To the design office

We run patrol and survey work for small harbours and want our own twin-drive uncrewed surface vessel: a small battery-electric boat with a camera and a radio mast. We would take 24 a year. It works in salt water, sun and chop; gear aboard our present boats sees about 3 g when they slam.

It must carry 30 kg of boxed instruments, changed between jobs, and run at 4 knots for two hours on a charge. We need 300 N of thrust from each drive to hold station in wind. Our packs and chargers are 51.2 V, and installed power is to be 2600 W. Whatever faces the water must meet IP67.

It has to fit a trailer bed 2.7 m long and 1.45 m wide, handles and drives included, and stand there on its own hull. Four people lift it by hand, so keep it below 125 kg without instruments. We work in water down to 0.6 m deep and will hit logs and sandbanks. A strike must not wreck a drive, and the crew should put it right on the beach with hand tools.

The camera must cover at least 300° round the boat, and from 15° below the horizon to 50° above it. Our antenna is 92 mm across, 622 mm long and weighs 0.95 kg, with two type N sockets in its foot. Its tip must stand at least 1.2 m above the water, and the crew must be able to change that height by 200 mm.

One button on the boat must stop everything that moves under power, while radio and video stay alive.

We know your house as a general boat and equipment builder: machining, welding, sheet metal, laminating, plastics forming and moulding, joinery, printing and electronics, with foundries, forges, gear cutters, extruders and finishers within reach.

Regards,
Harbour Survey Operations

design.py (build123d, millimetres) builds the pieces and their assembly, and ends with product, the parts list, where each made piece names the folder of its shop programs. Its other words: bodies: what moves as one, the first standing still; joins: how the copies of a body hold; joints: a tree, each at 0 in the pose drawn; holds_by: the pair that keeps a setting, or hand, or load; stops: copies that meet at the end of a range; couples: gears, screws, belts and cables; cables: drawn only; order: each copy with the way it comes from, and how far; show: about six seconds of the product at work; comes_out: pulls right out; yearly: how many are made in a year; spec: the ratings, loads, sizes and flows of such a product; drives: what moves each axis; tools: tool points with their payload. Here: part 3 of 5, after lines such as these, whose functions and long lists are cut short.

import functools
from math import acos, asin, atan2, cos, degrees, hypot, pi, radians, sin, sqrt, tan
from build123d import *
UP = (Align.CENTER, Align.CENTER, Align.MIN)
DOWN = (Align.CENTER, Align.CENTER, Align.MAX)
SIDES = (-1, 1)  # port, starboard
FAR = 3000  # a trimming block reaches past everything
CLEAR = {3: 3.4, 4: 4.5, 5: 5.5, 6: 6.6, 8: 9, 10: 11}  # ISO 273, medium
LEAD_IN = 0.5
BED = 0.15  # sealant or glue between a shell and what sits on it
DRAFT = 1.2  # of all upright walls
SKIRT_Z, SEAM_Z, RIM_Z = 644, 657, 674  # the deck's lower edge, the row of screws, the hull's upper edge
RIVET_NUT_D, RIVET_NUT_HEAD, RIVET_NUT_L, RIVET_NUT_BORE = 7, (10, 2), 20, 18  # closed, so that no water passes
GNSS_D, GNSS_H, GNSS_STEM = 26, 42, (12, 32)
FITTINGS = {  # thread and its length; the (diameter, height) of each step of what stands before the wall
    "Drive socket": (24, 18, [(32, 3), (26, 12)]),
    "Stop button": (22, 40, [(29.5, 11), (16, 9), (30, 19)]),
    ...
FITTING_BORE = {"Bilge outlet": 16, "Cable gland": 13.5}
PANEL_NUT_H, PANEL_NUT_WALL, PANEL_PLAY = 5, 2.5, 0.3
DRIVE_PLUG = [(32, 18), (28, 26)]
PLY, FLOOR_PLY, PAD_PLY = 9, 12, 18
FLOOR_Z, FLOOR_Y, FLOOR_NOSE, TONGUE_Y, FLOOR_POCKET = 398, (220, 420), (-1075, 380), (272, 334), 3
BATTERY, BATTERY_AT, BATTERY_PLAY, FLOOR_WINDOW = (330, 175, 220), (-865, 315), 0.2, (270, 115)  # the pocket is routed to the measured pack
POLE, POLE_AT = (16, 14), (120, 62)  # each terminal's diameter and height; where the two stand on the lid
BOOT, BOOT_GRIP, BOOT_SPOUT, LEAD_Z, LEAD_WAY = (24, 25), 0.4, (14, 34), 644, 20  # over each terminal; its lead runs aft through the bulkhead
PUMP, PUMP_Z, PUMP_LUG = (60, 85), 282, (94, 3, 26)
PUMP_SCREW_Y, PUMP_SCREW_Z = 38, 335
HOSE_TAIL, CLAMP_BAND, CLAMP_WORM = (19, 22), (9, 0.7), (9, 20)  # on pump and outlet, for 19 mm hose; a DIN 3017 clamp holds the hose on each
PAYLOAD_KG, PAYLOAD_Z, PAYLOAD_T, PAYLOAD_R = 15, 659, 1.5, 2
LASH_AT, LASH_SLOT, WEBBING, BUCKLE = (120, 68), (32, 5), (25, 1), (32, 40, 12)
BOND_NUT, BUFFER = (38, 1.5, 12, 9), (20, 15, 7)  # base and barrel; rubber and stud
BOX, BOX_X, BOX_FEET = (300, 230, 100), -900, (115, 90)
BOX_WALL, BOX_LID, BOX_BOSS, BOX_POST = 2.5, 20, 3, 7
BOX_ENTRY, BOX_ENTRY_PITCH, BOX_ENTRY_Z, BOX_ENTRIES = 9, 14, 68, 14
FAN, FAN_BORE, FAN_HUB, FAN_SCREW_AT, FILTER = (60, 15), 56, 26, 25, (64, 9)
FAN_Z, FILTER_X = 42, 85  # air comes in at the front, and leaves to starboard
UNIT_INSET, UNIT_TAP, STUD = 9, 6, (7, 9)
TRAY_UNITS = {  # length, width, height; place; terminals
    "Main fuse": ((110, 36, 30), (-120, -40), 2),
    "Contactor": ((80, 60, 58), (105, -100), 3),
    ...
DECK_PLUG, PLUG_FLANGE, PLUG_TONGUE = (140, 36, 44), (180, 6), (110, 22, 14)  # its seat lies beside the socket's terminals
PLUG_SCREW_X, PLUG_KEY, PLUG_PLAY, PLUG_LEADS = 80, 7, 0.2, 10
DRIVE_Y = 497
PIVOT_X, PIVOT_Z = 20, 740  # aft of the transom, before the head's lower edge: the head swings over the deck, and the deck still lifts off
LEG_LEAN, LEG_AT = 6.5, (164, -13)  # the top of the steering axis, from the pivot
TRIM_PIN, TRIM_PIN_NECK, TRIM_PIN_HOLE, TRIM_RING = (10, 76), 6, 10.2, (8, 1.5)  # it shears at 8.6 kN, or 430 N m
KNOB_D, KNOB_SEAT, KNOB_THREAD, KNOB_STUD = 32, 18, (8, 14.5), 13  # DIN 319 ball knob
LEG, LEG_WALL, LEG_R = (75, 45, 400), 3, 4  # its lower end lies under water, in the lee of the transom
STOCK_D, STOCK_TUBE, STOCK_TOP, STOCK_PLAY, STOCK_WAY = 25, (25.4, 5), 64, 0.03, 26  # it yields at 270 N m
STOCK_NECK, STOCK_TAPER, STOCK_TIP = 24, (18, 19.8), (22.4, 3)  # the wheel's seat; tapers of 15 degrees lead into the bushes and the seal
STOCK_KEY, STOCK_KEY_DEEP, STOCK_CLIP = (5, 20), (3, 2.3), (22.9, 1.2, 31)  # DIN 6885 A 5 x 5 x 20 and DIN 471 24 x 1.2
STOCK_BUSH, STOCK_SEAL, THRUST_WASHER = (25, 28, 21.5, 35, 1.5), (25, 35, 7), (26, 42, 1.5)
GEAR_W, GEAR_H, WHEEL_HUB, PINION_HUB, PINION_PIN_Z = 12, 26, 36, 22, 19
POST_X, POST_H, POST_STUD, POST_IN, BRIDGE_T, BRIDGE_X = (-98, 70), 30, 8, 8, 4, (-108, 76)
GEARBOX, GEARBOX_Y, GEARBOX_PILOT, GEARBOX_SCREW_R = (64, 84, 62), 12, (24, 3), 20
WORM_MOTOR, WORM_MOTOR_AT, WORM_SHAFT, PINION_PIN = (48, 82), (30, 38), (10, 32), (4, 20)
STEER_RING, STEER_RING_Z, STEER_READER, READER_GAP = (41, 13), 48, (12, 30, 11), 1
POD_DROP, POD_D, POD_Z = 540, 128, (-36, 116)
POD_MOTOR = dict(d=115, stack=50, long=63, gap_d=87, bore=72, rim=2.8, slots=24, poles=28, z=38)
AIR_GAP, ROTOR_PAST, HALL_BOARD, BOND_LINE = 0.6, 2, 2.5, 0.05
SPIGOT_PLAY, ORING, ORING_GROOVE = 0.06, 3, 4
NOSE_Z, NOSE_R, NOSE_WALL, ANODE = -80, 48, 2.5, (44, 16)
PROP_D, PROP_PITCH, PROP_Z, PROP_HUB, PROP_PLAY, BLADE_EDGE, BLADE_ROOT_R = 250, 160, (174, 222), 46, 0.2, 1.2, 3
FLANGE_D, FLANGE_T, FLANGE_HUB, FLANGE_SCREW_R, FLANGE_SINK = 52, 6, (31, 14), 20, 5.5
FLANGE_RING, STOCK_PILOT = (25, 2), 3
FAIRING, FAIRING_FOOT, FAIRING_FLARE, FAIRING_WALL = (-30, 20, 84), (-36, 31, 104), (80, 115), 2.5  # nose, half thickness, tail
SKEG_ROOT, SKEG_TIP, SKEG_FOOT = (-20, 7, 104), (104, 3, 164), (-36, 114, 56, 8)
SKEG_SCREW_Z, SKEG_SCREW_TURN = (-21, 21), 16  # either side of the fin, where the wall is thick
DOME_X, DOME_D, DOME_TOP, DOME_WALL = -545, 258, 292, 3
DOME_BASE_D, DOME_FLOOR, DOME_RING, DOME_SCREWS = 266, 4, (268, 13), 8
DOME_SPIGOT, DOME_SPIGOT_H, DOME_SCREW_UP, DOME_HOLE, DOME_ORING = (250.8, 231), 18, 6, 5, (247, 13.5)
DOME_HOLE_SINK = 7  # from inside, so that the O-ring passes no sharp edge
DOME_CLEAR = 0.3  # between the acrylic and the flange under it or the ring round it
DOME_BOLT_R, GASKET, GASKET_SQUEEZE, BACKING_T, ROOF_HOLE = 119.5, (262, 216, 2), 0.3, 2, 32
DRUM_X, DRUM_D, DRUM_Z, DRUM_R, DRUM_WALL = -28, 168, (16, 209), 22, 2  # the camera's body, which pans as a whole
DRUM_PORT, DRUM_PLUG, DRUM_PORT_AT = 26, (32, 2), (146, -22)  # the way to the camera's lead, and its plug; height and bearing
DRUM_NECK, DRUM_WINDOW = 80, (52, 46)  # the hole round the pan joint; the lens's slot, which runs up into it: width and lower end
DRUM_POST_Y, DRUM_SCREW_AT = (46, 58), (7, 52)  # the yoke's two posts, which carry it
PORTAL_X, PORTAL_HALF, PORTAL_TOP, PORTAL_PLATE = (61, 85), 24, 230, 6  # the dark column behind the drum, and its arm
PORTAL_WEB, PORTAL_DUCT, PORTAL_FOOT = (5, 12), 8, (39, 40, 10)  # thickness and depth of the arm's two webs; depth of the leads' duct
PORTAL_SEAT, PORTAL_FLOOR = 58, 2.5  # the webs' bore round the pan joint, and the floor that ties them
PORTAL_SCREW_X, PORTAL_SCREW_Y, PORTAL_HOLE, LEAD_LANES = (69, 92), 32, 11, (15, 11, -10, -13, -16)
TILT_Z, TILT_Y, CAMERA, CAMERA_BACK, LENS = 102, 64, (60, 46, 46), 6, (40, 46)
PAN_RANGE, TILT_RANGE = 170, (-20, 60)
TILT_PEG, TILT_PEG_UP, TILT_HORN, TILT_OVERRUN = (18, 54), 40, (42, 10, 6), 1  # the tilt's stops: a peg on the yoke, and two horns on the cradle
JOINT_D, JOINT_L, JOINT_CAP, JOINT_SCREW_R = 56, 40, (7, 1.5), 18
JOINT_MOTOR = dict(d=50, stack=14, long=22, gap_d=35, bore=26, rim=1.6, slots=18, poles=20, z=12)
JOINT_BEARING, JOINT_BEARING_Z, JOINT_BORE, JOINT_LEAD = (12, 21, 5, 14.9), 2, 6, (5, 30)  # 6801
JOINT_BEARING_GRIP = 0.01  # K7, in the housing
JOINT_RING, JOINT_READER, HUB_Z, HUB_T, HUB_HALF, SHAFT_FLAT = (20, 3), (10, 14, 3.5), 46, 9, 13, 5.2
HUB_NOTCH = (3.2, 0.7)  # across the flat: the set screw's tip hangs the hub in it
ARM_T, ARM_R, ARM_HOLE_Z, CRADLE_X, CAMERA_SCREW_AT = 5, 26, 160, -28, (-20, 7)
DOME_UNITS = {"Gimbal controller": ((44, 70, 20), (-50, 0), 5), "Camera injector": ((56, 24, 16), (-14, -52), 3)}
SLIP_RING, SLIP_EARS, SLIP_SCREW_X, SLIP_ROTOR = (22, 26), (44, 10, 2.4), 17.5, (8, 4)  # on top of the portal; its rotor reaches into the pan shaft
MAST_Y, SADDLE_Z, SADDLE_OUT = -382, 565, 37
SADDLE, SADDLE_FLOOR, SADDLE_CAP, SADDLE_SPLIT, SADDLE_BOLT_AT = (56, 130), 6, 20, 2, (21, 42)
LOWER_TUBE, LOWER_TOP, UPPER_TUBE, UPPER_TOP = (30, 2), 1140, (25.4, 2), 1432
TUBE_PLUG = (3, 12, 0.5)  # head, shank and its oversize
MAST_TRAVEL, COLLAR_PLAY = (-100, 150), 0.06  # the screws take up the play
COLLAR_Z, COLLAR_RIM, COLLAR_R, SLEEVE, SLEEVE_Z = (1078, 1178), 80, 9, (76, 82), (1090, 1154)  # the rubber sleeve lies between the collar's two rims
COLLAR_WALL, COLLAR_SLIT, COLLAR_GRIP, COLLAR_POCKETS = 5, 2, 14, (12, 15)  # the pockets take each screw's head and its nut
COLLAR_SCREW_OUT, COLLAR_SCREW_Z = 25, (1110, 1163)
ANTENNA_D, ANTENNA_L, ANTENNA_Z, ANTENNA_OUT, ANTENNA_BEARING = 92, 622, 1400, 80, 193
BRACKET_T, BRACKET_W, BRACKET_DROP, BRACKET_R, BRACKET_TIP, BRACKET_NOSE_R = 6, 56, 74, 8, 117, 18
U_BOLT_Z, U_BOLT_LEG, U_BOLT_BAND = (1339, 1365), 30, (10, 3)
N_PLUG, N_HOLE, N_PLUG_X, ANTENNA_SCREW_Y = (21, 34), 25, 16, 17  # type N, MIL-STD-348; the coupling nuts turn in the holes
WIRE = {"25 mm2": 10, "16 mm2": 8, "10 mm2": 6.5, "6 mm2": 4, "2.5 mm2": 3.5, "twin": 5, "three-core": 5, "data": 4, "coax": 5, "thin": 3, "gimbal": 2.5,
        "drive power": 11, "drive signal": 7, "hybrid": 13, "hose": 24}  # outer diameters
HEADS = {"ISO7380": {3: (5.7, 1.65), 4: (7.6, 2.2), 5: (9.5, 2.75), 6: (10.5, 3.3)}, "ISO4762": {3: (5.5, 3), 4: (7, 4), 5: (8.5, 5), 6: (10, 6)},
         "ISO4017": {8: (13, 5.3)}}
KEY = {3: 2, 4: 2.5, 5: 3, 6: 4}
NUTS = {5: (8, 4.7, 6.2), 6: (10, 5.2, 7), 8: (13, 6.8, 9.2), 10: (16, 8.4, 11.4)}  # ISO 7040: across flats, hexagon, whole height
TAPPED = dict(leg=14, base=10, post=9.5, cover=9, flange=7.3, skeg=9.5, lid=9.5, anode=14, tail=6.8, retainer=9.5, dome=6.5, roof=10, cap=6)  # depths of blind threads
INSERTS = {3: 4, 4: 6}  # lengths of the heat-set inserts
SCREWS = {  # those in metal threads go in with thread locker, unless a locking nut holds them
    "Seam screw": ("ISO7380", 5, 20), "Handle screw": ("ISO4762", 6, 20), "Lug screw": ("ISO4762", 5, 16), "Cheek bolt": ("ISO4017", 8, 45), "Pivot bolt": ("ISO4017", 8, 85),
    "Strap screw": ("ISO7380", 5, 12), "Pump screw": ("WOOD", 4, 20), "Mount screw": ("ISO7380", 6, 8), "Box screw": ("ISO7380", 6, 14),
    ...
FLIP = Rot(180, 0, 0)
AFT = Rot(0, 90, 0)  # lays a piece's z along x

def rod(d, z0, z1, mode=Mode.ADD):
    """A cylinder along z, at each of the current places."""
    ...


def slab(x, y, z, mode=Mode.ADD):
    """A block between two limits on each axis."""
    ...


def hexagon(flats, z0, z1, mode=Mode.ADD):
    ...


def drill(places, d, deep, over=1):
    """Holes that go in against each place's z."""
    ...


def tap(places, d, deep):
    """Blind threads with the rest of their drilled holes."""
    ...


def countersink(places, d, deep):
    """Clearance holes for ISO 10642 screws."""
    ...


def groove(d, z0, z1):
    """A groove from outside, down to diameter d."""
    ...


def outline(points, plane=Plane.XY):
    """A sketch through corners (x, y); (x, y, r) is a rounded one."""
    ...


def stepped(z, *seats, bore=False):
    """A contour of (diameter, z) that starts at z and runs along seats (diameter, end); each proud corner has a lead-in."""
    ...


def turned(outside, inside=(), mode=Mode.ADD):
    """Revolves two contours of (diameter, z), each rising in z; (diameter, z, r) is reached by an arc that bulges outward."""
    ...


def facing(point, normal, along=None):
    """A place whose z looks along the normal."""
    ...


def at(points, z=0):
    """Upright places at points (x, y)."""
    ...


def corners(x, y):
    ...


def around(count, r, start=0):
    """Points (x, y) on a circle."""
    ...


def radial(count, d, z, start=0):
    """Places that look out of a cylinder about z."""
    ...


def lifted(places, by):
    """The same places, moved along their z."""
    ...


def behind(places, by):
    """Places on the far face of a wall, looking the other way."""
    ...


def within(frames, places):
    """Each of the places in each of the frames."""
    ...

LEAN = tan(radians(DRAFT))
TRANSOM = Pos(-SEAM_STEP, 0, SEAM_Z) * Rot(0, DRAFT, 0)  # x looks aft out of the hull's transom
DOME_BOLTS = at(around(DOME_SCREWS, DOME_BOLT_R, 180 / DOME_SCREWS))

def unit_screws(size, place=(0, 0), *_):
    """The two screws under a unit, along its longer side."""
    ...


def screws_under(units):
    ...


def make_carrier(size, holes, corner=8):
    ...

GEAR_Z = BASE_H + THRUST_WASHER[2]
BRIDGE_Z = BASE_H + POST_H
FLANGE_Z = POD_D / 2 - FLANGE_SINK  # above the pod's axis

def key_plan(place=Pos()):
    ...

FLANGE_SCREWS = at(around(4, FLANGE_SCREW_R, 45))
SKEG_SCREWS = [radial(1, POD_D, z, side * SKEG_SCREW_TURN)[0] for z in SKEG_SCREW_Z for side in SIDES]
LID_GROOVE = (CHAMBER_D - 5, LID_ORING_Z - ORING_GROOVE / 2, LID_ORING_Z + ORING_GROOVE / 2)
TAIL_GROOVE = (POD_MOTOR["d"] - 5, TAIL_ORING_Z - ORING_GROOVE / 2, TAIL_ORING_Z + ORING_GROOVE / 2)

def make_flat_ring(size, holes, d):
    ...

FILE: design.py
def foil(sizes, z):
    """A streamlined section, thickest a nose's length behind its front."""
    nose, half, tail = sizes
    crest, edge = nose + 0.28 * (tail - nose), 1
    with BuildSketch(Plane.XY.offset(z)) as sketch:
        with BuildLine():
            EllipticalCenterArc((crest, 0), crest - nose, half, start_angle=90, arc_size=180)
            for side in SIDES:
                TangentArc((crest, side * half), (tail, side * edge), tangent=(1, 0))
            Line((tail, -edge), (tail, edge))
        make_face()
    return sketch.sketch


def pod_room(play=0):
    with Locations(AFT):
        Cylinder(POD_D / 2 + play, FAR, mode=Mode.SUBTRACT)


def make_fairing():
    """Upright, with its origin on the pod's axis. It stands on the stock's flange, and the four screw heads key it."""
    top, seat = POD_DROP - LEG[2] - STOCK_BUSH[4] - LEAD_IN, FLANGE_Z + FLANGE_T
    with BuildPart() as fairing:
        extrude(foil(FAIRING_FOOT, FAIRING_FLARE[0]), -FAIRING_FLARE[0] / 2)
        loft([foil(FAIRING_FOOT, FAIRING_FLARE[0]), foil(FAIRING, FAIRING_FLARE[1])], ruled=True)
        extrude(foil(FAIRING, FAIRING_FLARE[1]), top - FAIRING_FLARE[1])
        pod_room(0.3)
        rod(FLANGE_D + 0.8, 0, seat, Mode.SUBTRACT)
        rod(FLANGE_HUB[0] + 1, 0, FLANGE_Z + FLANGE_HUB[1] + 4, Mode.SUBTRACT)
        rod(STOCK_D + 0.4, 0, top, Mode.SUBTRACT)
        with Locations(*FLANGE_SCREWS):
            rod(HEADS["ISO4762"][5][0] + 0.5, 0, seat + HEADS["ISO4762"][5][1] + 1, Mode.SUBTRACT)
        with BuildSketch(Plane.XY.offset(FAIRING_FLARE[1])):
            add(offset(foil(FAIRING, 0), -FAIRING_WALL, mode=Mode.PRIVATE))
            with Locations((STOCK_D / 2 + FAIRING_WALL, 0)):
                Rectangle(FAIRING[2] * 0.65, POD_D, align=(Align.MIN, Align.CENTER), mode=Mode.INTERSECT)
        extrude(amount=top, mode=Mode.SUBTRACT)
        with Locations((FLANGE_D, 0)):
            rod(FAIRING[1], 0, FAIRING_FLARE[1], Mode.SUBTRACT)
    return fairing.part


BRACKETS = [TRANSOM * Pos(BED + PIVOT_X, side * DRIVE_Y, PIVOT_Z - SEAM_Z) for side in SIDES]  # on the trim's axis
LEGS = [bracket * Rot(0, LEG_LEAN - DRAFT, 0) * Pos(LEG_AT[0], 0, LEG_AT[1]) for bracket in BRACKETS]
POD = Pos(0, 0, -POD_DROP) * AFT  # in the leg's frame


def make_skeg():
    """Upright, with its origin on the pod's axis. Its foot is a saddle; its sole is level when the leg is right down."""
    start, end, wide, thick = SKEG_FOOT
    sole = (LEGS[0] * Pos(0, 0, -POD_DROP)).inverse()
    half = [(start, wide / 2, thick), (SKEG_SCREW_Z[1] + 2 * thick, wide / 2, wide / 2), (end, wide / 6, thick / 2)]
    with BuildPart() as sleeve:
        turned([(POD_D + 3, start), (POD_D + 2 * thick, start + thick), (POD_D + 2 * thick, end - thick), (POD_D + 3, end)])
    with BuildPart() as skeg:
        extrude(outline(half + [(x, -y, r) for x, y, r in reversed(half)]), -POD_D)
        add(AFT * sleeve.part, mode=Mode.INTERSECT)
        loft([foil(SKEG_ROOT, -POD_D / 2 - thick / 2), foil(SKEG_TIP, -POD_D / 2 - PROP_D * 0.42)], ruled=True)
        split(bisect_by=Plane(sole), keep=Keep.TOP)
        pod_room()
        drill(lifted(within([AFT], SKEG_SCREWS), thick), CLEAR[5], thick + 1)
    return skeg.part


# ---- Camera dome; these pieces have their origin on the roof, under the dome's middle

DOME_BASE_Z = GASKET[2] - GASKET_SQUEEZE
DOME_FLOOR_Z = DOME_BASE_Z + DOME_FLOOR
DOME_BASE = (stepped(DOME_BASE_Z, (DOME_BASE_D, DOME_FLOOR_Z), (DOME_SPIGOT[0], DOME_FLOOR_Z + DOME_SPIGOT_H)),
             stepped(DOME_BASE_Z, (FITTINGS["Cable gland"][0] + PANEL_PLAY, DOME_FLOOR_Z), (DOME_SPIGOT[1], DOME_FLOOR_Z + DOME_SPIGOT_H), bore=True))
DOME_ORING_Z = DOME_FLOOR_Z + DOME_ORING[1]
DOME_GROOVE = (DOME_ORING[0], DOME_ORING_Z - ORING_GROOVE / 2, DOME_ORING_Z + ORING_GROOVE / 2)
PORTAL_FEET = [(x, side * PORTAL_SCREW_Y) for side in SIDES for x in PORTAL_SCREW_X]
UNDER_BASE = behind(at(PORTAL_FEET + screws_under(DOME_UNITS), DOME_BASE_Z), 0)
BASE_TAPS = behind(lifted(DOME_BOLTS, DOME_BASE_Z), 0)


def dome_screws(d):
    return radial(DOME_SCREWS, d, DOME_FLOOR_Z + DOME_SCREW_UP)


def dome_line(inset, low=DOME_FLOOR_Z + DOME_CLEAR):
    """The contour of the dome, a drafted cylinder under a half ball, from z = low."""
    slope, foot = radians(DRAFT), DOME_D / 2 + LEAN * DOME_FLOOR_Z
    r = (foot - LEAN * DOME_TOP) / (1 / cos(slope) - LEAN)
    centre, r = DOME_TOP - r, r - inset
    return [(2 * (foot - LEAN * low - inset / cos(slope)), low), (2 * r * cos(slope), centre + r * sin(slope)), (0, centre + r, r)]


DOME_SINKS = behind(dome_screws(DOME_D), DOME_WALL + LEAN * DOME_SCREW_UP)


def make_dome():
    with BuildPart() as dome:
        turned(dome_line(0), dome_line(DOME_WALL))
        drill(dome_screws(DOME_D), DOME_HOLE, DOME_WALL + 1)
        with Locations(*DOME_SINKS):
            Cone(DOME_HOLE / 2, DOME_HOLE_SINK / 2, (DOME_HOLE_SINK - DOME_HOLE) / 2, align=DOWN, mode=Mode.SUBTRACT)
        drill(DOME_SINKS, DOME_HOLE_SINK, 0)
    return dome.part


def make_dome_base():
    with BuildPart() as base:
        turned(*DOME_BASE)
        groove(*DOME_GROOVE)
        tap(dome_screws(DOME_SPIGOT[0]), 4, TAPPED["dome"])
        tap(BASE_TAPS, 5, TAPPED["roof"])
        countersink(UNDER_BASE, 4, DOME_FLOOR)
    return base.part


def make_dome_ring():
    """Spreads the screws' grip over the acrylic."""
    top = DOME_FLOOR_Z + DOME_RING[1]
    with BuildPart() as ring:
        turned([(DOME_RING[0], DOME_FLOOR_Z), (DOME_RING[0], top - 1), (DOME_RING[0] - 2, top)], stepped(DOME_FLOOR_Z, (DOME_D + 2 * DOME_CLEAR, top), bore=True))
        drill(dome_screws(DOME_RING[0]), CLEAR[4], (DOME_RING[0] - DOME_D) / 2 + 1)
    return ring.part


def make_dome_gasket():
    return make_flat_ring(GASKET, around(DOME_SCREWS, DOME_BOLT_R, 180 / DOME_SCREWS), CLEAR[5])


def make_backing_ring():
    return make_flat_ring((*GASKET[:2], BACKING_T), around(DOME_SCREWS, DOME_BOLT_R, 180 / DOME_SCREWS), CLEAR[5])


PAN = Pos(DRUM_X, 0, PORTAL_TOP - PORTAL_PLATE) * FLIP  # the frames of the two joints
TILT = facing((DRUM_X, TILT_Y, TILT_Z), (0, -1, 0), (1, 0, 0))
LENS_Y = TILT_Y - HUB_Z - HUB_T - CAMERA[1] / 2
JOINT_SCREWS = behind(at(around(4, JOINT_SCREW_R, 45)), 0)
CAP_Z = JOINT_L - JOINT_CAP[0]
CAP_END = JOINT_L + JOINT_CAP[1]
JOINT_FLOOR = JOINT_BEARING_Z + JOINT_BEARING[2]
JOINT_ROTOR_END = JOINT_MOTOR["z"] + JOINT_MOTOR["stack"] + ROTOR_PAST
JOINT_HOUSING = (stepped(0, (JOINT_D, JOINT_L)),
                 stepped(0, (JOINT_BEARING[1] - 3, JOINT_BEARING_Z), (JOINT_BEARING[1] - JOINT_BEARING_GRIP, JOINT_FLOOR), (JOINT_MOTOR["d"] - JOINT_MOTOR["rim"], JOINT_MOTOR["z"]),
                         (JOINT_MOTOR["d"] + BOND_LINE, JOINT_L), bore=True))
JOINT_LID = (stepped(CAP_Z, (JOINT_MOTOR["d"], JOINT_L), (JOINT_D, CAP_END)),
             stepped(CAP_Z, (JOINT_BEARING[1], CAP_Z + JOINT_BEARING[2]), (JOINT_BEARING[1] - 3, CAP_END), bore=True))
JOINT_SHAFT = (stepped(JOINT_BEARING_Z, (JOINT_BEARING[0], JOINT_FLOOR), (JOINT_BEARING[3] - 0.4, JOINT_MOTOR["z"] - ROTOR_PAST), (JOINT_MOTOR["bore"] - 0.03, JOINT_ROTOR_END),
                       (JOINT_MOTOR["bore"] + 3, JOINT_ROTOR_END + 1.5), (JOINT_BEARING[3] - 0.4, CAP_Z), (JOINT_BEARING[0], HUB_Z + HUB_T)),
               stepped(JOINT_BEARING_Z, (JOINT_BORE, HUB_Z + HUB_T), bore=True))
LEAD_HOLE = radial(1, JOINT_D, JOINT_LEAD[1])
SLIP_AT, SLIP_SCREWS = Pos(DRUM_X, 0, PORTAL_TOP), at([(side * SLIP_SCREW_X, 0) for side in SIDES])
DRUM_SCREWS, DRUM_PORTS = at(corners(*DRUM_SCREW_AT), DRUM_Z[1]), radial(1, DRUM_D, *DRUM_PORT_AT)
YOKE_TOP = PAN.position.Z - DRUM_Z[1] + DRUM_WALL  # in the pan joint's frame
YOKE_INSERTS = behind(at(corners(*DRUM_SCREW_AT), YOKE_TOP), 0)
DUCT_X = PORTAL_X[0] + PORTAL_DUCT / 2
HUB_SCREW = Pos(HUB_HALF, 0, HUB_Z + HUB_T / 2) * AFT

HUB_SCREW_HOME = lifted([HUB_SCREW], SHAFT_FLAT - HUB_NOTCH[1] + SCREWS["Hub screw"][2] - HUB_HALF)
CAMERA_SCREWS = behind(at([(CAMERA_SCREW_AT[0], side * CAMERA_SCREW_AT[1]) for side in SIDES], HUB_Z + 3.5), 0)


def cap_screws(d):
    return radial(3, d, CAP_Z + JOINT_CAP[0] / 2, 60)


def make_portal():
    """A column dead astern, where the camera doesn't pan, and a boxed arm that the drum hangs from. The leads climb a duct in its front."""
    (fore, aft), (web, deep), under = PORTAL_X, PORTAL_WEB, PORTAL_TOP - PORTAL_PLATE
    long, wide, high = PORTAL_FOOT
    low, between = under - deep, (web - PORTAL_HALF, PORTAL_HALF - web)
    side = [(aft, DOME_FLOOR_Z), (aft, PORTAL_TOP, PORTAL_PLATE), (DRUM_X, PORTAL_TOP), (DRUM_X, low), (fore, low, deep), (fore, DOME_FLOOR_Z)]
    with BuildPart() as portal:
        slab((fore, fore + long), (-wide, wide), (DOME_FLOOR_Z, DOME_FLOOR_Z + high))
        fillet(portal.edges().filter_by(Axis.Z), web)
        extrude(outline(side, Plane.XZ), PORTAL_HALF, both=True)
        with Locations((DRUM_X, 0)):
            rod(PORTAL_SEAT + 2 * web, low, PORTAL_TOP)
            rod(PORTAL_SEAT, low, under, Mode.SUBTRACT)
            slab((-PORTAL_SEAT, 0), (-PORTAL_SEAT, PORTAL_SEAT), (low, under), Mode.SUBTRACT)
        slab((DRUM_X, fore + PORTAL_DUCT), between, (0, under), Mode.SUBTRACT)
        slab((DRUM_X + DRUM_NECK / 2 + PORTAL_FLOOR, fore), between, (low, low + PORTAL_FLOOR))
        drill(lifted(within([PAN], JOINT_SCREWS), PORTAL_PLATE), CLEAR[3], PORTAL_PLATE)
        drill([SLIP_AT], JOINT_BORE + 3, PORTAL_PLATE)
        drill([Pos(DUCT_X - 2, LEAD_LANES[3], PORTAL_TOP)], PORTAL_HOLE, PORTAL_PLATE)
        drill(within([SLIP_AT], SLIP_SCREWS), 4, PORTAL_PLATE)
        drill(behind(at(PORTAL_FEET, DOME_FLOOR_Z), 0), 5, INSERTS[4] + 2)
    return portal.part


def make_camera_drum():
    """About the pan axis. It shuts in the camera, the tilt joint and their electronics, and keeps the sun off them; the lens looks out of a slot along -x."""
    (low, high), (wide, sill) = DRUM_Z, DRUM_WINDOW
    with BuildPart() as drum:
        for inset, mode in ((0, Mode.ADD), (DRUM_WALL, Mode.SUBTRACT)):
            r, top = DRUM_D / 2 - inset, high - inset
            revolve(outline([(0, low), (r, low), (r, top, DRUM_R - inset), (0, top)], Plane.XZ), Axis.Z, mode=mode)
        rod(DRUM_NECK, low, high, Mode.SUBTRACT)
        with BuildSketch(Plane.YZ):
            with Locations((LENS_Y, high)):
                SlotOverall(2 * (high - sill), wide, rotation=90)
        extrude(amount=-DRUM_D / 2, mode=Mode.SUBTRACT)
        drill(DRUM_PORTS, DRUM_PORT, 3 * DRUM_WALL)
        drill(DRUM_SCREWS, CLEAR[3], DRUM_WALL)
    return drum.part


def make_joint_housing():
    with BuildPart() as housing:
        turned(*JOINT_HOUSING)
        drill(JOINT_SCREWS, 3, JOINT_FLOOR + LEAD_IN)
        drill(cap_screws(JOINT_D), CLEAR[3], JOINT_D / 8)
        drill(LEAD_HOLE, JOINT_LEAD[0], JOINT_D / 8)
    return housing.part


def make_joint_cap():
    with BuildPart() as cap:
        turned(*JOINT_LID)
        tap(cap_screws(JOINT_MOTOR["d"]), 3, TAPPED["cap"])
    return cap.part


def make_joint_shaft():
    with BuildPart() as shaft:
        turned(*JOINT_SHAFT)
        slab((SHAFT_FLAT, JOINT_D), (-JOINT_D, JOINT_D), (HUB_Z, HUB_Z + HUB_T), Mode.SUBTRACT)
        slab((SHAFT_FLAT - HUB_NOTCH[1], JOINT_D), (-JOINT_D, JOINT_D), [HUB_Z + (HUB_T + side * HUB_NOTCH[0]) / 2 for side in SIDES], Mode.SUBTRACT)
    return shaft.part


def hub_bore():
    """The seat for a joint's flatted shaft, with the hole for the set screw and its insert."""
    with BuildSketch(Plane.XY.offset(HUB_Z)) as seat:
        Circle(JOINT_BEARING[0] / 2 + 0.1)
        with Locations((SHAFT_FLAT + 0.1, 0)):
            Rectangle(JOINT_D, JOINT_D, align=(Align.MIN, Align.CENTER), mode=Mode.SUBTRACT)
    extrude(seat.sketch, HUB_T, mode=Mode.SUBTRACT)
    drill([HUB_SCREW], CLEAR[3], HUB_HALF)
    drill([HUB_SCREW], 4, INSERTS[3] + 1)


def make_yoke():
    """In the pan joint's frame: a bar on the pan shaft, two posts for the drum, and an arm that holds the tilt joint by its back and carries its stop peg."""
    tilt = PAN.inverse() * TILT
    drop = tilt.position.Z
    with BuildPart() as yoke:
        slab((-HUB_HALF, HUB_HALF), (-TILT_Y, DRUM_POST_Y[1]), (HUB_Z, HUB_Z + HUB_T))
        for side in SIDES:
            slab((-HUB_HALF, HUB_HALF), [side * y for y in DRUM_POST_Y], (YOKE_TOP, HUB_Z))
        drill(YOKE_INSERTS, 4, 2 * INSERTS[3])
        with BuildSketch(Plane.XZ.offset(TILT_Y)):
            with Locations((0, drop)):
                Circle(ARM_R)
            Polygon((-HUB_HALF, HUB_Z), (HUB_HALF, HUB_Z), (HUB_HALF, HUB_Z + HUB_T), (ARM_R - 1, drop), (1 - ARM_R, drop), (-HUB_HALF, HUB_Z + HUB_T), align=None)
        extrude(amount=ARM_T)
        fillet(yoke.edges().sort_by_distance((0, -TILT_Y, HUB_Z + HUB_T))[0], ARM_T - 2)
        with Locations(tilt * Pos(0, TILT_PEG_UP, 0)):
            rod(TILT_PEG[0], 0, TILT_PEG[1])
        hub_bore()
        drill(lifted(within([tilt], JOINT_SCREWS), ARM_T), CLEAR[3], ARM_T)
        drill(behind([tilt, tilt * Pos(0, ARM_HOLE_Z - TILT_Z, 0)], ARM_T), JOINT_BORE + 3, ARM_T)
    return yoke.part


def make_cradle():
    """In the tilt joint's frame: the plate between the tilt shaft and the camera's side. A horn meets the yoke's peg just beyond each end of the tilt."""
    (long, wide, thick), face = TILT_HORN, HUB_Z + HUB_T
    beside = TILT_OVERRUN + degrees(asin((wide + TILT_PEG[0]) / 2 / TILT_PEG_UP))
    with BuildPart() as cradle:
        slab((CRADLE_X, HUB_HALF), (-HUB_HALF, HUB_HALF), (HUB_Z, HUB_Z + HUB_T))
        fillet(cradle.edges().filter_by(Axis.Z), 4)
        with Locations(*[Rot(0, 0, end + side * beside) for side, end in zip(SIDES, TILT_RANGE)]):
            slab((-wide / 2, wide / 2), (0, long), (face - thick, face))
        hub_bore()
        drill(CAMERA_SCREWS, CLEAR[3], HUB_T)
        drill(CAMERA_SCREWS, 6.2, 0, over=HUB_T)
    return cradle.part


# ---- Mast

SADDLE_AT = TRANSOM * Pos(BED, MAST_Y, SADDLE_Z - SEAM_Z)
SADDLE_AXIS = Pos(SADDLE_OUT, 0, 0) * Rot(0, -DRAFT, 0)  # upright again
MAST = Pos(0, 0, -(SADDLE_AT * SADDLE_AXIS).position.Z) * SADDLE_AT * SADDLE_AXIS  # on the mast's axis, at z = 0
MAST_FOOT = (SADDLE_AT * SADDLE_AXIS).position.Z - SADDLE[1] / 2 + SADDLE_FLOOR
CAP_OUT = SADDLE_OUT + SADDLE_SPLIT / 2 + SADDLE_CAP
SADDLE_HOLES = [Pos(CAP_OUT, y, z) * AFT for y, z in corners(*SADDLE_BOLT_AT)]
COLLAR_SCREWS = [facing((-COLLAR_SCREW_OUT, COLLAR_GRIP / 2, z), (0, 1, 0)) for z in COLLAR_SCREW_Z]
LEAD_BESIDE = (LOWER_TUBE[0] / 2 + COLLAR_WALL + WIRE["coax"], 3.5)  # where the antenna's two leads run down the mast
ANTENNA_SIDE = Rot(0, 0, ANTENNA_BEARING)  # x looks from the mast to the antenna
U_BOLT_Y = UPPER_TUBE[0] / 2 + 3.5
U_BOLT_HOLES = [Pos(UPPER_TUBE[0] / 2 + BRACKET_T, side * U_BOLT_Y, z) * AFT for z in U_BOLT_Z for side in SIDES]
ANTENNA_SCREWS = [(ANTENNA_OUT, side * ANTENNA_SCREW_Y) for side in SIDES]
N_PLUGS = [(ANTENNA_OUT + side * N_PLUG_X, 0) for side in SIDES]


def saddle_bores():
    with Locations(SADDLE_AXIS):
        rod(LOWER_TUBE[0], SADDLE_FLOOR - SADDLE[1] / 2, SADDLE[1], Mode.SUBTRACT)
        rod(LOWER_TUBE[0] / 3, -SADDLE[1], 0, Mode.SUBTRACT)  # drain
    drill(SADDLE_HOLES, CLEAR[6], CAP_OUT)


def make_saddle():
    """On the transom at x = 0; the lower tube stands on its floor."""
    wide, high = SADDLE[0] / 2, SADDLE[1] / 2
    with BuildPart() as saddle:
        slab((0, SADDLE_OUT - SADDLE_SPLIT / 2), (-wide, wide), (-high, high))
        slab((0, CAP_OUT), (-wide, wide), (-high, SADDLE_FLOOR - high - LEAD_IN))
        with Locations(SADDLE_AXIS):
            rod(LOWER_TUBE[0], 1 - high, SADDLE_FLOOR - high)
        fillet(saddle.edges().filter_by(Axis.X).group_by(SortBy.LENGTH)[-1], 4)
        saddle_bores()
    return saddle.part


def make_saddle_cap():
    wide, high = SADDLE[0] / 2, SADDLE[1] / 2
    with BuildPart() as cap:
        slab((CAP_OUT - SADDLE_CAP, CAP_OUT), (-wide, wide), (2 * SADDLE_FLOOR - high, high))
        fillet(cap.edges().filter_by(Axis.X), 4)
        saddle_bores()
    return cap.part


def make_tube(sizes, z0, z1):
    with BuildPart() as tube:
        rod(sizes[0], z0, z1)
        rod(sizes[0] - 2 * sizes[1], z0, z1, Mode.SUBTRACT)
    return tube.part


def make_lower_tube():
    return make_tube(LOWER_TUBE, MAST_FOOT, LOWER_TOP)


def make_upper_tube():
    """Right down, it stands on the saddle's floor."""
    return make_tube(UPPER_TUBE, MAST_FOOT - MAST_TRAVEL[0], UPPER_TOP)


def make_collar():
    """A slit clamp with sunk screws; a cross slit lets each close on its own tube. It hinges at the groove along +x, in which the sleeve keeps the antenna's leads."""
    (low, high), rim, waist = COLLAR_Z, COLLAR_RIM / 2, SLEEVE[0] / 2
    floor, half = LOWER_TUBE[0] / 2 + COLLAR_WALL, LEAD_BESIDE[1] + WIRE["coax"] / 2 + 1
    with BuildPart() as collar:
        revolve(outline([(0, low), (rim, low, COLLAR_R), (rim, SLEEVE_Z[0]), (waist, SLEEVE_Z[0]), (waist, SLEEVE_Z[1]), (rim, SLEEVE_Z[1]), (rim, high, COLLAR_R), (0, high)], Plane.XZ), Axis.Z)
        rod(LOWER_TUBE[0], low, LOWER_TOP, Mode.SUBTRACT)
        rod(UPPER_TUBE[0] + COLLAR_PLAY, low, high, Mode.SUBTRACT)
        chamfer([edge for k in (0, -1) for edge in collar.faces().sort_by(Axis.Z)[k].inner_wires().edges()], 2 * LEAD_IN)
        slab((-rim, 0), (-COLLAR_SLIT / 2, COLLAR_SLIT / 2), COLLAR_Z, Mode.SUBTRACT)
        slab((-rim, 0), (-rim, rim), (LOWER_TOP, LOWER_TOP + COLLAR_SLIT), Mode.SUBTRACT)
        extrude(outline([(floor, -half, 3), (rim, -half), (rim, half), (floor, half, 3)], Plane.XY.offset(low)), high - low, mode=Mode.SUBTRACT)
        drill(COLLAR_SCREWS, CLEAR[5], COLLAR_GRIP)
        for places, d in zip((COLLAR_SCREWS, behind(COLLAR_SCREWS, COLLAR_GRIP)), COLLAR_POCKETS):
            drill(places, d, 0, over=rim)
    return collar.part


def make_antenna_bracket():
    """x looks from the mast's axis to the antenna."""
    back, tip, low = UPPER_TUBE[0] / 2, BRACKET_TIP, ANTENNA_Z - BRACKET_DROP
    angle = [(back, low), (back + BRACKET_T, low), (back + BRACKET_T, ANTENNA_Z - BRACKET_T, BRACKET_R), (tip, ANTENNA_Z - BRACKET_T), (tip, ANTENNA_Z),
                (back, ANTENNA_Z, BRACKET_R + BRACKET_T)]
    with BuildPart() as bracket:
        extrude(outline(angle, Plane.XZ), BRACKET_W / 2, both=True)
        fillet(bracket.edges().filter_by(Axis.Z).group_by(Axis.X)[-1], BRACKET_NOSE_R)
        drill(U_BOLT_HOLES, CLEAR[6], BRACKET_T)
        drill(at(ANTENNA_SCREWS, ANTENNA_Z), CLEAR[6], BRACKET_T)
        drill(at(N_PLUGS, ANTENNA_Z), N_HOLE, BRACKET_T)
    return bracket.part


# ---- Bought parts

ORINGS = {"Lid": (LID_GROOVE[0], ORING), "Tail": (TAIL_GROOVE[0], ORING), "Dome": (DOME_GROOVE[0], ORING), "Flange": FLANGE_RING, "Trim": TRIM_RING}


def make_screw(standard, d, length):
    with BuildPart() as screw:
        rod(d, 0, -length)
        chamfer(screw.edges().sort_by(Axis.Z)[0], d * (0.45 if standard == "WOOD" else 0.1))
        across, high = HEADS.get(standard, {}).get(d, (0, 0))
        if standard == "ISO4017":
            hexagon(across, 0, high)
        elif standard == "ISO4762":
            turned([(across, 0), (across, 0.9 * high), (across - 0.2 * high, high)])
        elif standard == "ISO7380":
            turned([(across, 0), (across, 0.15 * high), (0.6 * across, high, 0.55 * across)])
        elif standard != "ISO4026":
            head = d * (2 if standard == "WOOD" else 2.24)
            turned([(d, (d - head) / 2), (head, 0)])
        if standard != "ISO4017":
            hexagon(KEY[d] * (0.8 if standard == "ISO4026" else 1), high - 0.45 * d, high, Mode.SUBTRACT)
    return screw.part


def make_ring(bore, outside, high, low=0):
    """A washer, sleeve or magnet ring."""
    with BuildPart() as ring:
        rod(outside, low, high)
        rod(bore, low, high, Mode.SUBTRACT)
    return ring.part


def make_nut(d):
    flats, high, whole = NUTS[d]
    with BuildPart() as nut:
        hexagon(flats, 0, high)
        turned([(0.94 * flats, high), (0.8 * flats, whole)])
        rod(d, 0, whole, Mode.SUBTRACT)
    return nut.part


def make_pin(d, length):
    """ISO 2338."""
    with BuildPart() as pin:
        rod(d, 0, length)
        chamfer(pin.edges().filter_by(GeomType.CIRCLE), 0.1 * d)
    return pin.part


def make_oring(bore, cord):
    with BuildPart() as ring:
        Torus((bore + cord) / 2, cord / 2)
    return ring.part


def make_bearing_ring(sizes, inner):
    """The outer ring is drawn with the balls and shields."""
    bore, outside, width, shoulder = sizes
    with BuildPart() as ring:
        if inner:
            turned([(shoulder, 0), (shoulder, width)], [(bore, 0), (bore, width)])
        else:
            land = outside - (outside - bore) / 4
            turned([(outside, 0), (outside, width)], [(land, 0), (land, 0.3), (shoulder + 0.2, 0.3), (shoulder + 0.2, width - 0.3), (land, width - 0.3), (land, width)])
    return ring.part


def make_lip_seal(d, outside, width):
    """Its open side looks along +z."""
    with BuildPart() as seal:
        with BuildSketch(Plane.XZ):
            r, h = d / 2, (outside - d) / 2
            lip = [(0.3, 0), (1, 0), (1, 1), (0.75, 1), (0.75, 0.3), (0.45, 0.3), (0.5, 0.95), (0.25, 0.95), (0, 0.72), (0.25, 0.3)]
            Polygon(*[(r + a * h, b * width) for a, b in lip], align=None)
        revolve(axis=Axis.Z)
    return seal.part


def make_bush(bore, outside, length, flange, thick):
    """The flange's underside is z = 0."""
    low, way_in, lead = thick - length, bore + 0.03, 0.3
    with BuildPart() as bush:
        turned([(outside - 1, low), (outside, low + 0.8), (outside, 0), (flange - 0.2, 0), (flange - 0.2, thick)],
               [(way_in + 2 * lead, low), (way_in, low + lead), (way_in, thick - 2 * lead), (way_in + 4 * lead, thick)])
    return bush.part


def make_rivet_nut():
    """The top of its head is z = 0. The bulge that setting raises is left off."""
    head, thick = RIVET_NUT_HEAD
    with BuildPart() as nut:
        rod(head, 0, -thick)
        rod(RIVET_NUT_D - 0.1, 0, -RIVET_NUT_L)
        rod(5, 0, -RIVET_NUT_BORE, Mode.SUBTRACT)
    return nut.part


def make_fitting(name):
    """A socket, switch, plug or gland for a round hole; its flange bears on z = 0."""
    thread, length, steps = FITTINGS[name]
    with BuildPart() as fitting:
        turned(stepped(-length, (thread, 0), *[(d, sum(h for _, h in steps[:k + 1])) for k, (d, _) in enumerate(steps)]))
        if name == "Bilge outlet":
            rod(HOSE_TAIL[0], -length, -length - HOSE_TAIL[1])
        if name in FITTING_BORE:
            Cylinder(FITTING_BORE[name] / 2, 4 * length + 40, mode=Mode.SUBTRACT)
        if name == "Isolator":
            slab((-thread * 0.42, thread * 0.42), (-3, 3), (-length, -length - 12))
    return fitting.part


def make_panel_nut(thread):
    with BuildPart() as nut:
        hexagon(thread + 2 * PANEL_NUT_WALL, 0, PANEL_NUT_H)
        rod(thread, 0, PANEL_NUT_H, Mode.SUBTRACT)
    return nut.part


def make_drive_plug():
    """Its coupling ring screws onto the socket's nose."""
    nose, deep = FITTINGS["Drive socket"][2][1]
    with BuildPart() as plug:
        turned(stepped(0, DRIVE_PLUG[0], (DRIVE_PLUG[1][0], DRIVE_PLUG[0][1] + DRIVE_PLUG[1][1])))
        rod(nose, 0, deep, Mode.SUBTRACT)
    return plug.part


def make_stub():
    with BuildPart() as stub:
        rod(GNSS_D, 0, GNSS_H)
        fillet(stub.edges().sort_by(Axis.Z)[-1], 4)
        rod(GNSS_STEM[0], 0, -GNSS_STEM[1])
    return stub.part


def make_battery():
    with BuildPart() as pack:
        Box(*BATTERY, align=UP)
        fillet(pack.edges().filter_by(Axis.Z), 10)
        fillet(pack.faces().sort_by(Axis.Z)[-1].edges(), 2)
        with Locations(*[(POLE_AT[0], side * POLE_AT[1], BATTERY[2]) for side in SIDES]):
            rod(POLE[0], 0, POLE[1])
    return pack.part


BOOT_LEAD = LEAD_Z - (FLOOR_Z + FLOOR_PLY - FLOOR_POCKET + BATTERY[2])  # above the pack's lid


def make_boot():
    """Pushed over a terminal; its spout looks along x. The lead's lug is left off."""
    with BuildPart() as boot:
        rod(BOOT[0], 0, BOOT[1])
        fillet(boot.edges().sort_by(Axis.Z)[-1], 2)
        with Locations(Pos(0, 0, BOOT_LEAD) * AFT):
            rod(BOOT_SPOUT[0], 0, BOOT_SPOUT[1])
            rod(WIRE["16 mm2"] + 1, 0, BOOT_SPOUT[1], Mode.SUBTRACT)
        rod(POLE[0] - BOOT_GRIP, 0, BOOT[1] - 3, Mode.SUBTRACT)
    return boot.part


def make_lashing():
    """Across a payload tray and through two of its slots, drawn tight on the empty floor."""
    wide, thick = WEBBING
    reach = LASH_AT[1] - LASH_SLOT[1] / 2
    with BuildPart() as lashing:
        with BuildSketch(Plane.YZ):
            with Locations((0, PAYLOAD_T / 2)):
                RectangleRounded(2 * (reach + thick), PAYLOAD_T + 2 * thick, thick)
                Rectangle(2 * reach, PAYLOAD_T, mode=Mode.SUBTRACT)
        extrude(amount=wide / 2, both=True)
        add(Pos(0, 0, PAYLOAD_T + thick) * make_block(BUCKLE))
    return lashing.part


PUMP_LUG_HOLES = [facing((-PUMP_LUG[1], side * PUMP_SCREW_Y, PUMP_SCREW_Z - PUMP_Z), (-1, 0, 0)) for side in SIDES]


def make_pump():
    """Its lug lies on the pad at x = 0, and its strainer stands on z = 0."""
    d, high = PUMP
    wide, thick, tall = PUMP_LUG
    level = PUMP_SCREW_Z - PUMP_Z
    with BuildPart() as pump:
        slab((-thick, 0), (-wide / 2, wide / 2), (level - tall / 2, level + tall / 2))
        with Locations((-d / 2 - 1, 0)):
            rod(d, 0, high)
            rod(HOSE_TAIL[0], high, high + HOSE_TAIL[1])
        with Locations(*PUMP_LUG_HOLES):
            rod(4.2, 0, -thick, Mode.SUBTRACT)
            Cone(0, 4, 4, align=DOWN, mode=Mode.SUBTRACT)
    return pump.part


def make_hose_clamp():
    """Round the hose, midway along a tail whose root is z = 0."""
    (wide, thick), (d, long), hose, middle = CLAMP_BAND, CLAMP_WORM, WIRE["hose"], HOSE_TAIL[1] / 2
    with BuildPart() as clamp:
        add(make_ring(hose, hose + 2 * thick, middle + wide / 2, middle - wide / 2))
        with Locations(facing(((hose + thick + d) / 2, 0, middle), (0, 1, 0))):
            Cylinder(d / 2, long)
    return clamp.part


def make_bonding_nut():
    base, thick, barrel, high = BOND_NUT
    with BuildPart() as nut:
        rod(base, 0, thick)
        rod(barrel, 0, high)
        drill([Pos(0, 0, high)], 6, high - 1)
    return nut.part


def make_buffer():
    d, high, stud = BUFFER
    with BuildPart() as buffer:
        rod(d, 0, high)
        rod(6, 0, -stud)
        drill([Pos(0, 0, high)], 6, high / 2)
    return buffer.part


def terminals(size, count):
    """Where the leads end on a unit: a row along its top."""
    along = size[1] > size[0]
    row = [(k - (count - 1) / 2) * max(size[:2]) * 0.8 / count for k in range(count)]
    return [(0, p) if along else (p, 0) for p in row]


def make_unit(size, _, count):
    """A cased unit with two tapped holes under it."""
    with BuildPart() as unit:
        Box(*size, align=UP)
        fillet(unit.edges().filter_by(Axis.Z), 3)
        chamfer(unit.faces().sort_by(Axis.Z)[-1].edges(), 1.5)
        with Locations(*at(terminals(size, count), size[2])):
            rod(STUD[0], 0, STUD[1])
        drill(behind(at(unit_screws(size)), 0), 4, UNIT_TAP + 2)
    return unit.part


SOCKET_SIZE = TRAY_UNITS["Deck socket"][0]
PLUG_SEAT = Pos(0, -SOCKET_SIZE[1], SOCKET_SIZE[2])
PLUG_SCREWS = at([(side * PLUG_SCREW_X, 0) for side in SIDES])


def plug_tongue(play=0):
    """One corner is cut off, so that it goes in one way only."""
    x, y = (size / 2 + play for size in PLUG_TONGUE[:2])
    return outline([(-x, -y), (x, -y), (x, y - PLUG_KEY), (x - PLUG_KEY, y), (-x, y)])


def make_deck_socket():
    """A row of terminals, and beside it the seat of the deck's plug. The contacts are left off."""
    long, wide, high = SOCKET_SIZE
    with BuildPart() as socket:
        add(make_unit(*TRAY_UNITS["Deck socket"]))
        slab((3 - long / 2, long / 2 - 3), (-1.5 * wide, 2 - wide / 2), (0, high))
        extrude(PLUG_SEAT * plug_tongue(PLUG_PLAY), -PLUG_TONGUE[2] - LEAD_IN, dir=(0, 0, 1), mode=Mode.SUBTRACT)
        drill(within([PLUG_SEAT], PLUG_SCREWS), 4, UNIT_TAP + 2)
    return socket.part


def make_deck_plug():
    """Every wire of the deck but its antenna and Ethernet leads ends in it, so that the deck lifts off."""
    with BuildPart() as plug:
        extrude(plug_tongue(), PLUG_TONGUE[2], dir=(0, 0, -1))
        chamfer(plug.edges().group_by(Axis.Z)[0], 2 * LEAD_IN)
        add(make_block(DECK_PLUG))
        add(make_carrier((PLUG_FLANGE[0], DECK_PLUG[1] - 2, PLUG_FLANGE[1]), []))
        drill(lifted(PLUG_SCREWS, PLUG_FLANGE[1]), CLEAR[4], PLUG_FLANGE[1])
    return plug.part


FILTERS = [facing((-BOX[0] / 2, 0, FAN_Z), (-1, 0, 0), (0, 1, 0)), facing((FILTER_X, BOX[1] / 2, FAN_Z), (0, 1, 0), (1, 0, 0))]
FAN_SCREWS = at(corners(FAN_SCREW_AT, FAN_SCREW_AT))


def make_fan():
    """Its blades are left off."""
    side, thick = FAN
    with BuildPart() as fan:
        add(make_carrier((side, side, thick), [([(0, 0)], FAN_BORE), (corners(FAN_SCREW_AT, FAN_SCREW_AT), CLEAR[4])], 4))
        rod(FAN_HUB, 0, thick)
        with PolarLocations(0, 2, angular_range=180):
            Box(FAN_BORE + 1, 3, 2, align=UP)
    return fan.part


def make_filter():
    """A louvred guard with a mat, outside the box's wall."""
    side, thick = FILTER
    with BuildPart() as guard:
        add(make_block((side, side, thick)))
        with GridLocations(0, 7, 1, 6):
            Box(2 * FAN_SCREW_AT - 8, 4, thick, align=UP, mode=Mode.SUBTRACT)
        drill(behind(FAN_SCREWS, 0), 4, thick - 1)
    return guard.part


BOX_POSTS = corners(BOX[0] / 2 - BOX_POST, BOX[1] / 2 - BOX_POST)
BOX_ENTRY_Y = [(k - (BOX_ENTRIES - 1) / 2) * BOX_ENTRY_PITCH for k in range(BOX_ENTRIES)]


def make_box_half(lid):
    """Leads are laid, with their plugs, into a row of slots in the aft wall, and the lid shuts them in. The split grommets are left off."""
    z0, z1 = (BOX[2] - BOX_LID, BOX[2]) if lid else (0, BOX[2] - BOX_LID)
    with BuildPart() as half:
        with BuildSketch(Plane.XY.offset(z0)):
            RectangleRounded(BOX[0], BOX[1], BOX_POST)
        extrude(amount=z1 - z0)
        with BuildSketch(Plane.XY.offset(z0 + BOX_WALL * (-1 if lid else 1))):
            Rectangle(BOX[0] - 2 * BOX_WALL, BOX[1] - 2 * BOX_WALL)
            with Locations(*BOX_POSTS):
                Rectangle(2 * BOX_POST, 2 * BOX_POST, mode=Mode.SUBTRACT)
        extrude(amount=z1 - z0, mode=Mode.SUBTRACT)
        drill(at(BOX_POSTS, z1), *((CLEAR[4], BOX_LID) if lid else (4, 12)))
        if not lid:
            with Locations(*corners(*BOX_FEET)):
                rod(BUFFER[0], 0, BOX_WALL + BOX_BOSS)
                rod(CLEAR[6], 0, BOX_WALL + BOX_BOSS, Mode.SUBTRACT)
            with BuildSketch(Plane.YZ.offset(BOX[0] / 2)):
                with Locations(*[(y, z1) for y in BOX_ENTRY_Y]):
                    SlotCenterToCenter(2 * (z1 - BOX_ENTRY_Z), BOX_ENTRY, rotation=90)
            extrude(amount=-BOX_WALL, mode=Mode.SUBTRACT)
            drill(FILTERS, FAN_BORE, BOX_WALL)
            drill(within(FILTERS, FAN_SCREWS), CLEAR[4], BOX_WALL)
    return half.part


def make_standoff(d, flats, high, stud=0):
    """Tapped right through, or with a stud under it."""
    with BuildPart() as standoff:
        hexagon(flats, 0, high)
        drill([Pos(0, 0, high)], d, 10 if stud else high)
        if stud:
            rod(d, 0, -stud)
    return standoff.part


def make_stock_key():
    with BuildPart() as key:
        extrude(key_plan(), STOCK_KEY[0])
    return key.part


MAGNET_SCREW = radial(1, STOCK_NECK - STOCK_PLAY + 2 * SCREWS["Hub screw"][2], STEER_RING[1] / 2, 90)


def make_steering_magnet():
    """A set screw in its hub holds it on the stock."""
    with BuildPart() as ring:
        add(make_ring(STOCK_NECK, *STEER_RING))
        drill(MAGNET_SCREW, 3, STEER_RING[0] / 3)
    return ring.part


def make_slip_ring():
    """Its ears lie on z = 0."""
    with BuildPart() as case:
        with BuildSketch():
            SlotOverall(*SLIP_EARS[:2])
        extrude(amount=SLIP_EARS[2])
        rod(SLIP_RING[0], 0, SLIP_RING[1])
        rod(SLIP_ROTOR[0] + BOND_LINE, 0, SLIP_RING[1] / 2, Mode.SUBTRACT)
        drill(lifted(SLIP_SCREWS, SLIP_EARS[2]), CLEAR[3], SLIP_EARS[2])
    return case.part


SLIP_END = -PORTAL_PLATE - JOINT_BEARING_Z - SLIP_ROTOR[1]


def make_slip_ring_rotor():
    with BuildPart() as rotor:
        turned(stepped(SLIP_END, (JOINT_BORE - BOND_LINE, SLIP_END + SLIP_ROTOR[1]), (SLIP_ROTOR[0], SLIP_RING[1] / 2)))
    return rotor.part


def make_gearmotor_case():
    """Its output face is z = 0, and its shaft's axis is z."""
    long, wide, high = GEARBOX
    with BuildPart() as case:
        with BuildSketch():
            with Locations((0, GEARBOX_Y)):
                RectangleRounded(long, wide, 14)
        extrude(amount=high)
        with Locations(Pos(long / 2, *WORM_MOTOR_AT) * AFT):
            rod(WORM_MOTOR[0], -long / 2, WORM_MOTOR[1])
        rod(GEARBOX_PILOT[0], 0, -GEARBOX_PILOT[1])
        rod(WORM_SHAFT[0] + 0.05, -GEARBOX_PILOT[1], high / 3, Mode.SUBTRACT)
        drill(behind(at(around(3, GEARBOX_SCREW_R, 90)), 0), 5, 10)
    return case.part


def make_gearmotor_shaft():
    d, length = WORM_SHAFT
    with BuildPart() as shaft:
        rod(d, -length, GEARBOX[2] / 3)
        chamfer(shaft.edges().sort_by(Axis.Z)[0], LEAD_IN)
        drill(radial(1, d, GEAR_Z + PINION_PIN_Z - BRIDGE_Z - BRIDGE_T), PINION_PIN[0], d + 1)
    return shaft.part


def slot_bars(motor, mode):
    inner, outer = motor["gap_d"] / 2 + 1.3, motor["d"] / 2 - motor["rim"] - 1
    with Locations((0, 0, motor["z"])):
        with PolarLocations((inner + outer) / 2, motor["slots"]):
            Box(outer - inner - 1, pi * inner / motor["slots"], motor["stack"], align=UP, mode=mode)


def make_stator(motor):
    with BuildPart() as stack:
        add(make_ring(motor["gap_d"], motor["d"], motor["z"] + motor["stack"], motor["z"]))
        slot_bars(motor, Mode.SUBTRACT)
    return stack.part

def make_winding(motor):
    """With the Hall sensors' board on the end where the leads leave."""
    tall, z = (motor["long"] - motor["stack"]) / 2, motor["z"]
    board = (HALL_BOARD, 0) if motor is POD_MOTOR else (0, HALL_BOARD)
    with BuildPart() as winding:
        for low, high in ((z - tall - board[0], z), (z + motor["stack"], z + motor["stack"] + tall + board[1])):
            add(make_ring(motor["gap_d"] + 2.6, motor["d"] - 2 * motor["rim"], high, low))
        slot_bars(motor, Mode.ADD)
    return winding.part


def make_rotor(motor):
    outer, low, long = motor["gap_d"] / 2 - AIR_GAP, motor["z"] - ROTOR_PAST, motor["stack"] + 2 * ROTOR_PAST
    with BuildPart() as rotor:
        add(make_ring(motor["bore"], 2 * outer, low + long, low))
        with Locations((0, 0, low)):
            with PolarLocations(outer, motor["poles"]):
                Box(outer - motor["bore"] / 2, 0.5, long, align=UP, mode=Mode.SUBTRACT)
    return rotor.part


def make_circlip(bore, thick, outside):
    with BuildPart() as clip:
        add(make_ring(bore, outside, thick))
        slab((0, outside), (-1, 1), (0, thick), Mode.SUBTRACT)
    return clip.part


def make_anode():
    d, high = ANODE
    with BuildPart() as anode:
        turned([(d, 0), (d / 3, high, d * 0.55)], [(CLEAR[6], 0), (CLEAR[6], high / 2), (11, high / 2), (11, high)])
    return anode.part


def make_block(size):
    with BuildPart() as block:
        Box(*size, align=UP)
        chamfer(block.faces().sort_by(Axis.Z)[-1].edges(), size[2] / 5)
    return block.part


def make_camera():
    """In the tilt joint's frame; the lens looks along -x."""
    long, wide, _ = CAMERA
    face = HUB_Z + HUB_T
    with BuildPart() as camera:
        with Locations((CAMERA_BACK, 0, face)):
            Box(*CAMERA, align=UP)
        fillet(camera.edges().filter_by(Axis.Z), 5)
        with Locations(facing((CAMERA_BACK - long / 2, 0, face + wide / 2), (-1, 0, 0))):
            rod(LENS[0], 0, LENS[1])
            rod(LENS[0] - 6, LENS[1] - 3, LENS[1], Mode.SUBTRACT)
        drill(behind(at([tuple(p.position) for p in CAMERA_SCREWS], face), 0), 3, 6)
        rod(JOINT_BEARING[0] + 1, face, face + 1, Mode.SUBTRACT)
    return camera.part


def make_antenna():
    """With the plugs of its two leads."""
    with BuildPart() as antenna:
        with Locations((ANTENNA_OUT, 0, ANTENNA_Z)):
            rod(ANTENNA_D - 2, 0, ANTENNA_L)
            rod(ANTENNA_D, 0, 14)
            rod(ANTENNA_D, ANTENNA_L - 14, ANTENNA_L)
        fillet(antenna.edges().sort_by(Axis.Z)[-1], 4)
        with Locations(*at(N_PLUGS, ANTENNA_Z)):
            rod(N_PLUG[0], 0, -N_PLUG[1])
        drill(behind(at(ANTENNA_SCREWS, ANTENNA_Z), 0), 6, 12)
    return antenna.part


def make_knob():
    """Its seat is z = 0."""
    with BuildPart() as knob:
        with Locations((0, 0, sqrt(KNOB_D ** 2 - KNOB_SEAT ** 2) / 2)):
            Sphere(KNOB_D / 2)
        split(bisect_by=Plane.XY, keep=Keep.TOP)
        drill([FLIP], *KNOB_THREAD)
    return knob.part


def make_drum_plug():
    with BuildPart() as plug:
        turned(stepped(-2 * DRUM_WALL, (DRUM_PORT + TUBE_PLUG[2], 0), DRUM_PLUG))
    return plug.part


def make_tube_plug():
    d, wall = UPPER_TUBE
    with BuildPart() as plug:
        turned(stepped(-TUBE_PLUG[1], (d - 2 * wall + TUBE_PLUG[2], 0), (d, TUBE_PLUG[0])))
    return plug.part
